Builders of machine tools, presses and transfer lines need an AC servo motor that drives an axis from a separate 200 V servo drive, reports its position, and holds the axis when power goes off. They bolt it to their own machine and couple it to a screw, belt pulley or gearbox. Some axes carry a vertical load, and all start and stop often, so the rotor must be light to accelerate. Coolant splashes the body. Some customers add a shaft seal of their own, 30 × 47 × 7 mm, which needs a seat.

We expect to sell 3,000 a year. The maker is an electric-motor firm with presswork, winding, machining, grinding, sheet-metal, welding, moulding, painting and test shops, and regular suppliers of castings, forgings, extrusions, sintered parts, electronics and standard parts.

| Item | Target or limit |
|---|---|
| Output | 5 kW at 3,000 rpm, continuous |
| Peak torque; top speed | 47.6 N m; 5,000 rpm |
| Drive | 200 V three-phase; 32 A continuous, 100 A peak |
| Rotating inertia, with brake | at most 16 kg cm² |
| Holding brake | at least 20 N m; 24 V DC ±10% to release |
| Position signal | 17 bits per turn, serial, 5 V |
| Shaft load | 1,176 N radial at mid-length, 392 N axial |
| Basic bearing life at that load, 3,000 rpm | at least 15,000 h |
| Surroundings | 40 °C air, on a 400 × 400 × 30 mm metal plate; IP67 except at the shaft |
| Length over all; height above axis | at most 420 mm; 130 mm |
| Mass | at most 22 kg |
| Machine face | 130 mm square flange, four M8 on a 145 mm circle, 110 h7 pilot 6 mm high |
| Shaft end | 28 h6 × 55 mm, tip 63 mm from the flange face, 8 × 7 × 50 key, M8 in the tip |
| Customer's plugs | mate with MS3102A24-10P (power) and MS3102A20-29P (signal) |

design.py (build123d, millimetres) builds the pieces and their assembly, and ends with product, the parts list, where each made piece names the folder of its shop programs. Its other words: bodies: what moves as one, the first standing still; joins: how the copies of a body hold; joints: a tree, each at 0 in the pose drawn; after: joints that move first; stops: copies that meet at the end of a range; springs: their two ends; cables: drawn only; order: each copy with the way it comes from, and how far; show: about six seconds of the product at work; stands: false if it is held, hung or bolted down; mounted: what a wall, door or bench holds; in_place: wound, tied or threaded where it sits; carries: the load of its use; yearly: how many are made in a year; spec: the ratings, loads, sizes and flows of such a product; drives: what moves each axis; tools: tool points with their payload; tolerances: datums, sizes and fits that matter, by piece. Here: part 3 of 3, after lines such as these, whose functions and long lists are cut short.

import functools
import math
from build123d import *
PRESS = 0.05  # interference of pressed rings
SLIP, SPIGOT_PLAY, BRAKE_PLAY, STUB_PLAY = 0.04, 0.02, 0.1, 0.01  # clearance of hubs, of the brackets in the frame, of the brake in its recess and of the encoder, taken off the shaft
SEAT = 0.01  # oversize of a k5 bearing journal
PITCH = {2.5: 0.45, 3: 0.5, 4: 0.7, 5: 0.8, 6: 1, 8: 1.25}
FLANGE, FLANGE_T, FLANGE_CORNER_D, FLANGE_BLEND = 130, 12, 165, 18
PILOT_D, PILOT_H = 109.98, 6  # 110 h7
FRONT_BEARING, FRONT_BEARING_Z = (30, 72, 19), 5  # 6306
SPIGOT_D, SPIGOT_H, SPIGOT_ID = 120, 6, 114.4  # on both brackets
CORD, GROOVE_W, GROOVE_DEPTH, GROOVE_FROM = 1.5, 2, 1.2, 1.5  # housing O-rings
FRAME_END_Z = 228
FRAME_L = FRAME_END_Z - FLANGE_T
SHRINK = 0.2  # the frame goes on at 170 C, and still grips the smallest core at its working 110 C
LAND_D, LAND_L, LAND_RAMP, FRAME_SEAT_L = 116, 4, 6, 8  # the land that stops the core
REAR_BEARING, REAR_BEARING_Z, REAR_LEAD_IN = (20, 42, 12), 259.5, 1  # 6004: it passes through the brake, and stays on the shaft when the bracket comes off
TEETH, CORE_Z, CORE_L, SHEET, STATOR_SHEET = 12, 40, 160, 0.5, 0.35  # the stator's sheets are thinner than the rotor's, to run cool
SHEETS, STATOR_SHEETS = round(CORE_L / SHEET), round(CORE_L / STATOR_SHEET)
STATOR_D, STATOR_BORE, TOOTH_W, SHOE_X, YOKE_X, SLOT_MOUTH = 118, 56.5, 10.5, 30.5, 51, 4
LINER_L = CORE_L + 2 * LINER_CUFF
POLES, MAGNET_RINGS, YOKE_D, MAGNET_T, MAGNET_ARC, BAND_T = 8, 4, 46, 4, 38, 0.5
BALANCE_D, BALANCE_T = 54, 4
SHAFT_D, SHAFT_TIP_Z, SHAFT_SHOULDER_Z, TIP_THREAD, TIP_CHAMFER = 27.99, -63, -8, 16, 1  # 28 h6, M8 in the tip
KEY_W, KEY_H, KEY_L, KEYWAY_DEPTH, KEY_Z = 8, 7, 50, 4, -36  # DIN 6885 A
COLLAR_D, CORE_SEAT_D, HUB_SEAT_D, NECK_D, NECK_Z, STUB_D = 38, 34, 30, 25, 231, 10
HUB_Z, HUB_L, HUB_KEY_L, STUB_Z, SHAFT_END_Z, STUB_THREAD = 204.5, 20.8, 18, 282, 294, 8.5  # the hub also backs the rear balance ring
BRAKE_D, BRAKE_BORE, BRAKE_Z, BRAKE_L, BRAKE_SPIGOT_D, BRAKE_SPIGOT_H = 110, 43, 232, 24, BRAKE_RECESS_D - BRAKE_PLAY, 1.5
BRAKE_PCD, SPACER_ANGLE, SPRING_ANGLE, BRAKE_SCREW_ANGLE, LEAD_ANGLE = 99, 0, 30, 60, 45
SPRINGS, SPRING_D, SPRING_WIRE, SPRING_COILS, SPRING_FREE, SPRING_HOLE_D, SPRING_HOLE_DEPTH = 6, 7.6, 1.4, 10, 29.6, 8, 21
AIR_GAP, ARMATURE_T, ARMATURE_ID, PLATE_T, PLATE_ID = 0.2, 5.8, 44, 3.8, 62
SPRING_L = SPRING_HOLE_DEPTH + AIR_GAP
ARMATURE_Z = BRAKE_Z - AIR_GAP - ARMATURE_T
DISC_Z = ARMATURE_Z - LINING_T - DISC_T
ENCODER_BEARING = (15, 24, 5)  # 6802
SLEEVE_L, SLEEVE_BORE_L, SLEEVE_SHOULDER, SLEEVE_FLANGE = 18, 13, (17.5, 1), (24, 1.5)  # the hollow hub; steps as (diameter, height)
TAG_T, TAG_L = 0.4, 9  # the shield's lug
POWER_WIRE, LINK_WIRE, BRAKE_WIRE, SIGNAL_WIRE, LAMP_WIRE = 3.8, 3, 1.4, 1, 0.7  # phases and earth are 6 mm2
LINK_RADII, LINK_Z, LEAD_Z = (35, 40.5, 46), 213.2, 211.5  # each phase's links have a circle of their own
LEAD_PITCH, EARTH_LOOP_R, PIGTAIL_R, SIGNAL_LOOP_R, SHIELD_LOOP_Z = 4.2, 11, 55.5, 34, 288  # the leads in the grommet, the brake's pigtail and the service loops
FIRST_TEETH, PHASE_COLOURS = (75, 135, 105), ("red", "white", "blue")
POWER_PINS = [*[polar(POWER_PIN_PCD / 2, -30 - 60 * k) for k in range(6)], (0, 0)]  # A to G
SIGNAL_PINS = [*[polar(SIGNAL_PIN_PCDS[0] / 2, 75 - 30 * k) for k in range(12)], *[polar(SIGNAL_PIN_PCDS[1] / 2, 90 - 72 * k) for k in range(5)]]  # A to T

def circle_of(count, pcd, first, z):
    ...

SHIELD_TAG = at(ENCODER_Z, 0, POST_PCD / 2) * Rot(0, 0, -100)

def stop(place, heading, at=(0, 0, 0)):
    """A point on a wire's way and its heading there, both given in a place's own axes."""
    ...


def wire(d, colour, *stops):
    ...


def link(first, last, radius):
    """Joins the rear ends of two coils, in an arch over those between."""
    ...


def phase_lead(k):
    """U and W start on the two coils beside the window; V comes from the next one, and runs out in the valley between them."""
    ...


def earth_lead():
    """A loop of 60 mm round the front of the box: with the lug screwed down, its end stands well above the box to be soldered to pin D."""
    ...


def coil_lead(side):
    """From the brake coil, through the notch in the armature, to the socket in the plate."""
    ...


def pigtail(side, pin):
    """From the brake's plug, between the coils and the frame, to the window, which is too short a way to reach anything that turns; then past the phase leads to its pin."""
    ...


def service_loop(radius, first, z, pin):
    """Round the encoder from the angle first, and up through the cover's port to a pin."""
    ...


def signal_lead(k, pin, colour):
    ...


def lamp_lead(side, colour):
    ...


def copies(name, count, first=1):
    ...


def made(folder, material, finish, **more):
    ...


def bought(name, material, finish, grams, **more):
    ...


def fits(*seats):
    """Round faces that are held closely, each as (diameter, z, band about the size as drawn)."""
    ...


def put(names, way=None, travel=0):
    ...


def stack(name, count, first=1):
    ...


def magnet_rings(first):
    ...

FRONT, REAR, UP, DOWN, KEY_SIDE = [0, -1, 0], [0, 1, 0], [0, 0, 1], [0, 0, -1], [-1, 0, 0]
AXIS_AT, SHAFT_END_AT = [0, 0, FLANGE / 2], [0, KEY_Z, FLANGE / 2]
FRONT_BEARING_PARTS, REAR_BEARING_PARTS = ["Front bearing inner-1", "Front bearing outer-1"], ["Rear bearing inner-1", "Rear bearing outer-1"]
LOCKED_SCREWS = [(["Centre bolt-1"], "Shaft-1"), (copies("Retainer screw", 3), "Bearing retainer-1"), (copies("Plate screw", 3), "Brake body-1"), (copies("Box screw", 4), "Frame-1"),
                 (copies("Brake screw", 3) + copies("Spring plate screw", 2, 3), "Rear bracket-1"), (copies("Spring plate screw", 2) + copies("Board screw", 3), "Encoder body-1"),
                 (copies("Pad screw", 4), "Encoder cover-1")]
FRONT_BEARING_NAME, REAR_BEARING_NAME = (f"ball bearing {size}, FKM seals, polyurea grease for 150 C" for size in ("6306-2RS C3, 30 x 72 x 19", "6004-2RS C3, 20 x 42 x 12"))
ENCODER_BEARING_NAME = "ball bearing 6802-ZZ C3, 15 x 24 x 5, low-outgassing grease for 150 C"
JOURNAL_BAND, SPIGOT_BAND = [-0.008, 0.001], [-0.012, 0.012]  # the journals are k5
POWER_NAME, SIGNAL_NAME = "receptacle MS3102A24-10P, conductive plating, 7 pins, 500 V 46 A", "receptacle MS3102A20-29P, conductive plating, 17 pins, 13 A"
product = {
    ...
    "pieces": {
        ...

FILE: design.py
        "Front bearing inner": bought(FRONT_BEARING_NAME, "bearing steel 100Cr6", "steel", 100),
        "Front bearing outer": bought(FRONT_BEARING_NAME, "bearing steel 100Cr6", "steel", 250),
        "Rear bearing inner": bought(REAR_BEARING_NAME, "bearing steel 100Cr6", "steel", 21),
        "Rear bearing outer": bought(REAR_BEARING_NAME, "bearing steel 100Cr6", "steel", 48),
        "Wave washer": bought("wave spring washer for bearing 6004, 41.6 x 35 x 0.5, 75 N", "spring steel", "bright steel", 1.55, flexible=True),
        "Shaft circlip": bought("shaft circlip DIN 471 30 x 1.5, groove 28.6 x 1.6", "spring steel", "blackened spring steel", 3.2),
        "Bore circlip": bought("bore circlip DIN 472 42 x 1.75, groove 44.5 x 1.85", "spring steel", "blackened spring steel", 5.6),
        "Output key": bought("parallel key DIN6885 A 8 x 7 x 50, steel C45", "steel C45", "bright steel", 21.2),
        "Hub key": bought("parallel key DIN6885 A 8 x 7 x 18, steel C45", "steel C45", "bright steel", 7.1),
        "Grommet": bought("oval silicone grommet for a 20 x 10 slot", "silicone", "black rubber", 0.65, flexible=True),
        "Brake body": made("brake_body", "mild steel S235", "zinc steel"),
        "Brake coil": bought("enamelled copper wire 0.425 mm, 860 turns, brake coil 24 V 23 W", "copper", "copper", 270),  # bought as wire, wound on a former, and drawn as one ring
        "Brake spring": made("brake_spring", "spring steel", "steel"),
        "Armature": made("armature", "mild steel S235", "steel"),
        "Brake plate": made("brake_plate", "mild steel S235", "steel"),
        "Brake spacer": made("brake_spacer", "free-cutting steel 11SMnPb30", "blackened steel"),
        "Gap shim": bought("shim ring 4 x 8 x 0.5, steel, DIN 988", "steel strip, cold rolled", "steel", 0.15),
        "Brake disc": made("brake_disc", "stainless steel 304", "stainless steel"),
        "Brake lining": bought("moulded friction ring 89 x 77 x 1, ground, static friction 0.35 to 0.45 on steel, 250 C", "resin-bonded friction material", "#4a3a2c plastic", 3),
        "Brake hub": made("brake_hub", "steel C45", "blackened steel"),
        "Brake socket": bought("keyed panel socket with crimp contacts, 2 poles, 3 A, 150 C", "PPS", "#e6dcc0 plastic", 0.45),
        "Brake plug": bought("keyed plug with crimp contacts, 2 poles, 3 A, 150 C", "PPS", "#e6dcc0 plastic", 0.3),
        "Encoder body": made("encoder_body", "aluminium 6061-T6", "aluminium"),
        "Encoder hub": made("encoder_hub", "stainless steel 303", "stainless steel"),
        "Encoder bearing inner": bought(ENCODER_BEARING_NAME, "bearing steel 100Cr6", "steel", 2.4),
        "Encoder bearing outer": bought(ENCODER_BEARING_NAME, "bearing steel 100Cr6", "steel", 5),
        "Encoder spacer": made("encoder_spacer", "stainless steel 304", "stainless steel"),
        "Encoder wave washer": bought("wave spring washer for bearing 6802, 23.7 x 21 x 0.3, 20 N", "spring steel", "bright steel", 0.22, flexible=True),
        "Code disc": bought("glass code disc 42 x 14 x 1, 2048 lines with index and pole tracks", "glass", "clear", 3),
        "Encoder lamp": bought("collimated point-source infrared LED for encoders, TO-46 with glass lens, 850 nm, 20 mA, 125 C", "metal can, glass lens", "nickel", 0.3),
        "Reticle": bought("glass scanning reticle 4 x 4 x 1 for the 2048-line code disc", "glass", "clear", 0.04),  # its grating faces the disc's
        "Photo receiver": bought("encoder photo sensor with amplifiers for sine, cosine, index and three pole tracks, optical DFN-8 4 x 4, 3.3 V, 125 C", "epoxy", "clear", 0.03),
        "Spring plate": made("spring_plate", "stainless spring steel 301", "stainless steel", flexible=True),
        "Encoder board": made("encoder_board", "FR4", "green"),
        "Board socket": bought("Molex DuraClik header 502352-0400, 4 pins, 3 A, 125 C", "PA9T", "white plastic", 0.6),
        "Board plug": bought("Molex DuraClik ISL plug 560123-0400 with crimp contacts, 3 A, 125 C", "PBT", "white plastic", 0.5),
        "Board shim": bought("shim ring 3 x 6 x 0.5, steel, DIN 988", "steel strip, cold rolled", "steel", 0.083),
        "Shield tag": bought("flat earthing lug for an M3 screw, 13.5 long", "brass, tinned", "tin", 0.15),
        "Power receptacle": bought(POWER_NAME, "aluminium shell, resin insert", "#1a1c17 metal", 44),
        "Power pin": bought(POWER_NAME, "brass, silver plated", "silver", 3),
        "Encoder receptacle": bought(SIGNAL_NAME, "aluminium shell, resin insert", "#2c2e24 metal", 29),
        "Encoder pin": bought(SIGNAL_NAME, "brass, silver plated", "silver", 0.6),
        "Earth lug": bought("bare ring terminal DIN 46234 5-6, 6 mm2, M5", "copper, tinned", "tin", 1.8),
        "Earth washer": bought("spring lock washer M5, DIN 127 B, 5.1 x 9.2 x 1.2", "zinc steel", "zinc steel", 0.4),
        "Box washer": bought("spring lock washer M3, DIN 127 B, 3.1 x 6.2 x 0.8", "zinc steel", "zinc steel", 0.13),
        # a bonded seal is drawn as one ring, with its rubber lip pressed flat
        "Retainer screw seal": bought("bonded seal M5, 5.7 x 9 x 1, FKM", "zinc steel", "zinc steel", 0.2),
        # the O-rings are of FKM, since the frame reaches 110 C
        "Pilot O-ring": {"bought": "ORING 101x2.5"},
        "Frame O-ring": {"bought": "ORING 117x1.5"},
        "Cover O-ring": {"bought": "ORING 84x1.5"},
        "Dowel": {"bought": "ISO2338 3x8"},
        "Board dowel": {"bought": "ISO2338 2x6"},
        "Front screw": {"bought": "ISO4762 M6x20", "finish": "blackened steel"},
        "Rear screw": {"bought": "ISO4762 M6x50", "finish": "blackened steel"},
        "Retainer screw": {"bought": "ISO4762 M5x30", "finish": "blackened steel"},
        "Cover screw": {"bought": "ISO4762 M4x12", "finish": "blackened steel"},
        "Brake screw": {"bought": "ISO4762 M5x30"},
        "Plate screw": {"bought": "ISO10642 M4x20"},
        "Centre bolt": {"bought": "ISO4762 M5x12"},
        "Spring plate screw": {"bought": "ISO7045 M3x6"},
        "Board screw": {"bought": "ISO7045 M2.5x8"},
        "Box screw": bought("long pan head machine screw, cross recess, M3 thread, 40 mm", "steel", "zinc steel", 2.3, threads=[{"male": True, "d": 3, "pitch": PITCH[3], "from": [0, 0, 0], "to": [0, 0, -40]}]),
        "Pad screw": {"bought": "ISO7045 M3x10", "finish": "zinc steel"},
        "Earth screw": {"bought": "ISO7045 M5x8"},
    },
    "bodies": {
        "housing": ["Frame-1"],
        "rotor": ["Shaft-1", "Output key-1", *copies("Rotor lamination", SHEETS), *copies("Magnet", POLES * MAGNET_RINGS), "Rotor band-1", *copies("Balance ring", 2), "Front bearing inner-1",
                  "Rear bearing inner-1", *copies("Shaft circlip", 2), "Brake hub-1", "Hub key-1", "Encoder hub-1", "Code disc-1",
                  *copies("Encoder bearing inner", 2), "Encoder spacer-1", "Centre bolt-1"],
        "armature": ["Armature-1"],
        "disc": ["Brake disc-1", *copies("Brake lining", 2)],
    },
    "joins": [
        # both stacks are bonded by the varnish on their sheets
        *[[f"{name}-{k}", f"{name}-{k + 1}", "glue"] for name, count in (("Stator lamination", STATOR_SHEETS), ("Rotor lamination", SHEETS)) for k in range(1, count)],
        *[[sheet, "Frame-1", "press"] for sheet in copies("Stator lamination", STATOR_SHEETS)],  # the frame is shrunk on
        ["Grommet-1", "Frame-1", "snap"],
        *[[sheet, "Shaft-1", "glue"] for sheet in copies("Rotor lamination", SHEETS)],
        # the impregnating varnish fixes liners and insulators
        *[[part, "Stator lamination-1", "glue"] for part in copies("Slot liner", 2 * TEETH) + copies("Tooth insulator", TEETH)],
        *[[part, f"Stator lamination-{STATOR_SHEETS}", "glue"] for part in copies("Tooth insulator", TEETH, TEETH + 1)],
        *[[f"Stator coil-{k + 1}", f"Tooth insulator-{k + 1 + end}", "glue"] for k in range(TEETH) for end in (0, TEETH)],
        *[[f"Magnet-{k + 1}", f"Rotor lamination-{k // POLES * SHEETS // MAGNET_RINGS + 1}", "glue"] for k in range(POLES * MAGNET_RINGS)],
        *[["Rotor band-1", part, "glue"] for part in copies("Magnet", POLES * MAGNET_RINGS)],
        *[[part, "Shaft-1", "press"] for part in ("Balance ring-1", "Balance ring-2", "Front bearing inner-1", "Rear bearing inner-1", "Output key-1", "Hub key-1")],
        *[[part, "Shaft-1", "snap"] for part in copies("Shaft circlip", 2)],
        ["Bore circlip-1", "Rear bracket-1", "snap"],
        ["Pilot O-ring-1", "Front bracket-1", "press"],
        *[[part, "Frame-1", "press"] for part in copies("Dowel", 2)],
        *[[part, "Frame-1", "glue"] for part in ("Warning label-1", "Rating label-1")],
        ["Brake coil-1", "Brake body-1", "glue"],  # potted in epoxy
        *[[part, "Brake disc-1", "glue"] for part in copies("Brake lining", 2)],
        ["Brake socket-1", "Brake plate-1", "glue"],
        *[[part, "Encoder hub-1", "press"] for part in copies("Encoder bearing inner", 2)],
        *[[part, "Encoder body-1", "glue"] for part in copies("Encoder bearing outer", 2)],
        ["Code disc-1", "Encoder hub-1", "glue"],
        ["Encoder lamp-1", "Encoder body-1", "glue"],
        *[[part, "Encoder body-1", "press"] for part in copies("Board dowel", 2)],
        *[[part, "Encoder board-1", "solder"] for part in ("Board socket-1", "Photo receiver-1")],
        ["Reticle-1", "Photo receiver-1", "glue"],  # set in a jig that takes the board by its dowel holes
        *[[f"{kind} plug-1", f"{kind} socket-1", "press"] for kind in ("Board", "Brake")],  # held by their latches and contact springs

        # thread locker, on each screw that turns, is shaken inside or draws on a gasket; it also seals the box screws' threads
        *[[screw, holder, "glue"] for screws, holder in LOCKED_SCREWS for screw in screws],
        # the receptacles' pins come captive in their inserts
        *[[pin, f"{kind} receptacle-1", "glue"] for kind, pins in (("Power", POWER_PINS), ("Encoder", SIGNAL_PINS)) for pin in copies(f"{kind} pin", len(pins))],
    ],
    "joints": [
        {"name": "shaft", "type": "hinge", "on": "housing", "moves": "rotor", "at": AXIS_AT, "axis": FRONT, "after": {"brake release": AIR_GAP, "disc float": AIR_GAP / 2}},
        {"name": "brake release", "type": "slide", "on": "housing", "moves": "armature", "at": [0, ARMATURE_Z, FLANGE / 2], "axis": REAR, "range": [0, AIR_GAP]},  # the brake coil pulls, the springs push back
        {"name": "disc float", "type": "slide", "on": "rotor", "moves": "disc", "at": [0, DISC_Z, FLANGE / 2], "axis": REAR, "range": [0, AIR_GAP], "after": {"brake release": AIR_GAP}},
    ],
    "stops": [
        {"joint": "brake release", "at": 0, "between": ["Armature-1", "Brake lining-2"]},
        {"joint": "brake release", "at": AIR_GAP, "between": ["Armature-1", "Brake body-1"]},
        {"joint": "disc float", "at": 0, "between": ["Brake lining-1", "Brake plate-1"]},
        {"joint": "disc float", "at": AIR_GAP, "between": ["Brake lining-2", "Armature-1"]},
    ],
    "springs": [{"copy": f"Brake spring-{k + 1}", "from": ["housing", list((place * Pos(0, 0, SPRING_L)).position)], "to": ["armature", list(place.position)]}
                for k, place in enumerate(circle_of(SPRINGS, BRAKE_PCD, SPRING_ANGLE, BRAKE_Z - AIR_GAP))],
    "drives": [
        {"joint": "shaft", "by": ["Stator coil-1", "Magnet-1"], "rated": 15.8, "peak": 47.6, "speed": 5000 * 6, "brake": True},  # top speed; the rated torque holds to 3,000 rpm
    ],
    "tools": [{"on": "Shaft-1", "at": SHAFT_END_AT, "payload_kg": 120}],
    # Supplies, all from the servo drive's cabinet, which has the fuses and the overload trip, and whose stop circuit cuts the phases and then the brake:
    #   phases U, V, W, 200 V, 28 A (84 A peak): power pins A, B, C (46 A each), 6 mm2 leads to the first coil of each phase, four coils in series, star point
    #   earth: power pin D, 6 mm2 lead to the lug on the frame; frame and box are bare of paint where the lands meet the frame and the receptacle's flange
    #   brake, 24 V DC, 0.96 A: power pins E and F, a 0.5 mm2 pigtail to the brake's plug, and two leads from its socket to the coil
    #   encoder, 5 V DC, 0.15 A at most: encoder pins H and G, and the RS-485 pair on D and C, to the board's plug; pin J to the shield tag
    #   lamp, 20 mA: two leads from the encoder board
    # The receptacles are wired on the bench, but for pin D. The phase leads are crimped to the coils through the frame's open rear end, and laced; crimps and lacing aren't drawn
    "cables": [
        *[phase_lead(k) for k in range(3)],
        *[link(first + 90 * k, first + 90 * (k + 1), radius) for first, radius in zip(FIRST_TEETH, LINK_RADII) for k in range(3)],
        *[link(first + 270, first + 300, LINK_RADII[0]) for first in FIRST_TEETH[::2]],
        earth_lead(),
        *[lead for side, pin in ((1, 4), (-1, 5)) for lead in (pigtail(side, pin), coil_lead(side))],
        *[signal_lead(k, pin, colour) for k, (pin, colour) in enumerate(((7, "red"), (6, "black"), (3, "white"), (2, "blue")))],
        wire(SIGNAL_WIRE, "green", stop(SHIELD_TAG, (1, 0, 0.3), (TAG_L, 0, TAG_T)), *service_loop(SIGNAL_LOOP_R + 4.5, 315, SHIELD_LOOP_Z, 8)),
        lamp_lead(1, "red"),
        lamp_lead(-1, "black"),
    ],
    "order": [
        {"group": "stator", "steps": [
            *stack("Stator lamination", STATOR_SHEETS),
            *[put(copies("Slot liner", TEETH, first), REAR, LINER_L) for first in (1, TEETH + 1)],
            put(copies("Tooth insulator", TEETH), FRONT, 10),
            put(copies("Tooth insulator", TEETH, TEETH + 1), REAR, 10),
            {"put": copies("Stator coil", TEETH), "in_place": "wound"}]},  # with the core opened out on its hinges
        {"group": "front half core", "steps": stack("Rotor lamination", SHEETS // 2)},
        {"group": "rear half core", "steps": stack("Rotor lamination", SHEETS // 2, SHEETS // 2 + 1)},
        {"group": "front end", "steps": [
            put("Front bracket-1"),
            put("Frame O-ring-1", REAR, 25),
            put("Pilot O-ring-1", FRONT, 10)]},
        {"group": "rotor", "steps": [
            put("Shaft-1"),
            put("Balance ring-1", REAR, 260),
            put("@front half core", REAR, 260),
            *magnet_rings(0),
            put("@rear half core", REAR, 180),
            *magnet_rings(MAGNET_RINGS // 2),
            put("Balance ring-2", REAR, 100),
            {"put": ["Rotor band-1"], "in_place": "wound"},
            put("Hub key-1", KEY_SIDE, 15),
            put("Brake hub-1", REAR, 95),
            put("Shaft circlip-2", REAR, 70),
            put(REAR_BEARING_PARTS, REAR, 40),
            put("Bearing retainer-1", FRONT, 105),
            put(FRONT_BEARING_PARTS, FRONT, 90),
            put("Shaft circlip-1", FRONT, 75),
            put("@front end", FRONT, 90),
            put(copies("Retainer screw seal", 3), FRONT, 12),
            put(copies("Retainer screw", 3), FRONT, 40)]},
        {"group": "friction disc", "steps": [put("Brake disc-1"), put("Brake lining-1", FRONT, 5), put("Brake lining-2", REAR, 5)]},
        {"group": "brake", "steps": [
            put("Brake body-1"),
            put("Brake coil-1", FRONT, 22),
            put(copies("Brake spring", SPRINGS), FRONT, 20),
            put(copies("Gap shim", 3), FRONT, 5),
            put(copies("Brake spacer", 3), FRONT, 10),
            put("Armature-1", FRONT, 15),
            put("@friction disc", FRONT, 10),
            put("Brake plate-1", FRONT, 10),
            put(copies("Plate screw", 3), FRONT, 25),
            put("Brake socket-1", FRONT, 12)]},
        {"group": "rear end", "steps": [
            put("Rear bracket-1"),
            put("Frame O-ring-2", FRONT, 10),
            put("@brake", FRONT, 40),
            put(copies("Brake screw", 3), FRONT, 50),
            put("Brake plug-1", FRONT, 10)]},  # plugged in while the bracket stands 25 off the frame
        {"group": "code wheel", "steps": [
            put("Encoder hub-1"),  # stands with its flange on the anvil, and takes each bearing by its inner ring before the glass goes on
            put(["Encoder bearing inner-2", "Encoder bearing outer-2"], FRONT, 15),
            put("Encoder spacer-1", FRONT, 15),
            put("Encoder wave washer-1", FRONT, 15),  # centred by the press's sleeve round the outer rings
            put(["Encoder bearing inner-1", "Encoder bearing outer-1"], FRONT, 15),
            put("Code disc-1", REAR, 5)]},
        {"group": "board", "steps": [put("Encoder board-1"), put("Board socket-1", REAR, 5), put("Photo receiver-1", FRONT, 5), put("Reticle-1", FRONT, 5)]},
        {"group": "encoder", "steps": [
            put("Encoder body-1"),
            put(copies("Board dowel", 2), REAR, 8),
            put("Encoder lamp-1", FRONT, 15),
            put("@code wheel", REAR, 22),  # the outer rings slide into their seat, wet with retaining compound, which sets while the wave washer holds them apart
            put("Spring plate-1", FRONT, 5),
            put(copies("Spring plate screw", 2), FRONT, 10),
            put(copies("Board shim", 3), REAR, 5),
            put("@board", REAR, 8),
            put(copies("Board screw", 3), REAR, 12)]},
        {"group": "cover", "steps": [
            put("Encoder cover-1"),
            put("Pad gasket-1", UP, 5),
            put(["Encoder receptacle-1", *copies("Encoder pin", len(SIGNAL_PINS))], UP, 20),
            put(copies("Pad screw", 4), UP, 30)]},
        put("@stator"),
        put("Frame-1", FRONT, 210),
        put("Grommet-1", UP, 10),
        put("Earth lug-1", UP, 10),
        put("Earth washer-1", UP, 10),
        put("Earth screw-1", UP, 12),
        put("Box gasket-1", UP, 10),
        put("Connector box-1", UP, 10),
        put("Box gasket-2", UP, 5),
        put(["Power receptacle-1", *copies("Power pin", len(POWER_PINS))], UP, 20),
        put(copies("Box washer", 4), UP, 20),
        put(copies("Box screw", 4), UP, 60),
        put("Dowel-1", FRONT, 10),
        put("Dowel-2", REAR, 10),
        put("@rotor", FRONT, 285),  # held between centres, clear of the teeth, until both brackets are home
        put(copies("Front screw", 4), FRONT, 35),
        # the rear bearing is 10 deep in its seat before the disc meets the hub; 24 V on pins E and F free the disc, and the shaft is turned until the square enters
        put("@rear end", REAR, 85),
        put(copies("Rear screw", 4), REAR, 70),
        put("Wave washer-1", REAR, 25),
        put("Bore circlip-1", REAR, 25),
        put("@encoder", REAR, 20),
        put("Centre bolt-1", REAR, 25),
        put("Shield tag-1", REAR, 25),
        put(copies("Spring plate screw", 2, 3), REAR, 30),
        put("Cover O-ring-1", REAR, 40),
        put("Board plug-1", DOWN, 10),
        put("@cover", REAR, 40),
        put(copies("Cover screw", 4), REAR, 55),
        put(["Warning label-1", "Rating label-1"], UP, 5),
        put("Output key-1", KEY_SIDE, 10),
    ],
    "show": [
        {"move": {"brake release": AIR_GAP, "disc float": AIR_GAP / 2}, "seconds": 0.3},
        {"move": {"shaft": -90}, "seconds": 0.7},
        {"move": {"shaft": -180}, "seconds": 0.7},
        {"move": {"shaft": 900}, "seconds": 2.2},
        {"move": {"shaft": 0}, "seconds": 1.8},
        {"move": {"brake release": 0, "disc float": 0}, "seconds": 0.3},
    ],
    "tolerances": {
        "Stator lamination": fits((STATOR_D, STATOR_SHEET / 2, [-0.055, 0.055])),
        "Frame": fits((STATOR_D - SHRINK, FRAME_L / 2, "JS6"), *[(SPIGOT_D, z, "JS6") for z in (FRAME_SEAT_L / 2, FRAME_L - FRAME_SEAT_L / 2)]),
        "Front bracket": fits((PILOT_D, -PILOT_H / 2, [-0.015, 0.02]),  # 110 h7
                              (SPIGOT_D - SPIGOT_PLAY, FLANGE_T + GROOVE_FROM / 2, SPIGOT_BAND), (SPIGOT_D - SPIGOT_PLAY, FLANGE_T + SPIGOT_H - GROOVE_FROM, SPIGOT_BAND),
                              (FRONT_BEARING[1], FRONT_BEARING_Z + FRONT_BEARING[2] / 2, "H6")),
        "Rear bracket": fits((SPIGOT_D - SPIGOT_PLAY, -GROOVE_FROM / 2, SPIGOT_BAND), (SPIGOT_D - SPIGOT_PLAY, GROOVE_FROM - SPIGOT_H, SPIGOT_BAND),
                             (REAR_BEARING[1], REAR_BEARING_Z + REAR_BEARING[2] / 2 - FRAME_END_Z, "H6")),
        "Shaft": fits((SHAFT_D, KEY_Z, [-0.003, 0.01]),  # 28 h6
                      (FRONT_BEARING[0] + SEAT, FRONT_BEARING_Z + FRONT_BEARING[2] / 2, JOURNAL_BAND), (REAR_BEARING[0] + SEAT, REAR_BEARING_Z + REAR_BEARING[2] / 2, JOURNAL_BAND),
                      (STUB_D - STUB_PLAY, (STUB_Z + SHAFT_END_Z) / 2, "js5")),
        "Balance ring": fits((CORE_SEAT_D - PRESS, BALANCE_T / 2, "JS6")),
        "Encoder hub": fits((STUB_D, SLEEVE_BORE_L / 2, [-0.005, 0.005]), (ENCODER_BEARING[0] + SEAT / 2, SLEEVE_BORE_L / 2, [-0.004, 0.008])),  # the journal is tight in any inner ring
    },
    "stands": False,
    "mounted": ["Front bracket-1"],
    "carries": [{"on": ["Shaft-1"], "newtons": 1176}],
    "spec": {
        "size": [FLANGE, 377, 180],
        "grams": 20000,
        "volts": 200,
        "watts": 5000,
        "ip": 67,  # with both plugs on, and but for the shaft's opening, which has only the bearing's seals
        "mates": [["Front bracket-1", "PCD 145"], ["Shaft-1", "M8"]],
        "loads": [{"on": "Shaft-1", "newtons": 1176, "way": [0, 0, -1], "at": SHAFT_END_AT}, {"on": "Shaft-1", "newtons": 392, "way": REAR, "at": [0, SHAFT_TIP_Z, FLANGE / 2]},
                  {"joint": "shaft", "newton_metres": 47.6}],
    },
}
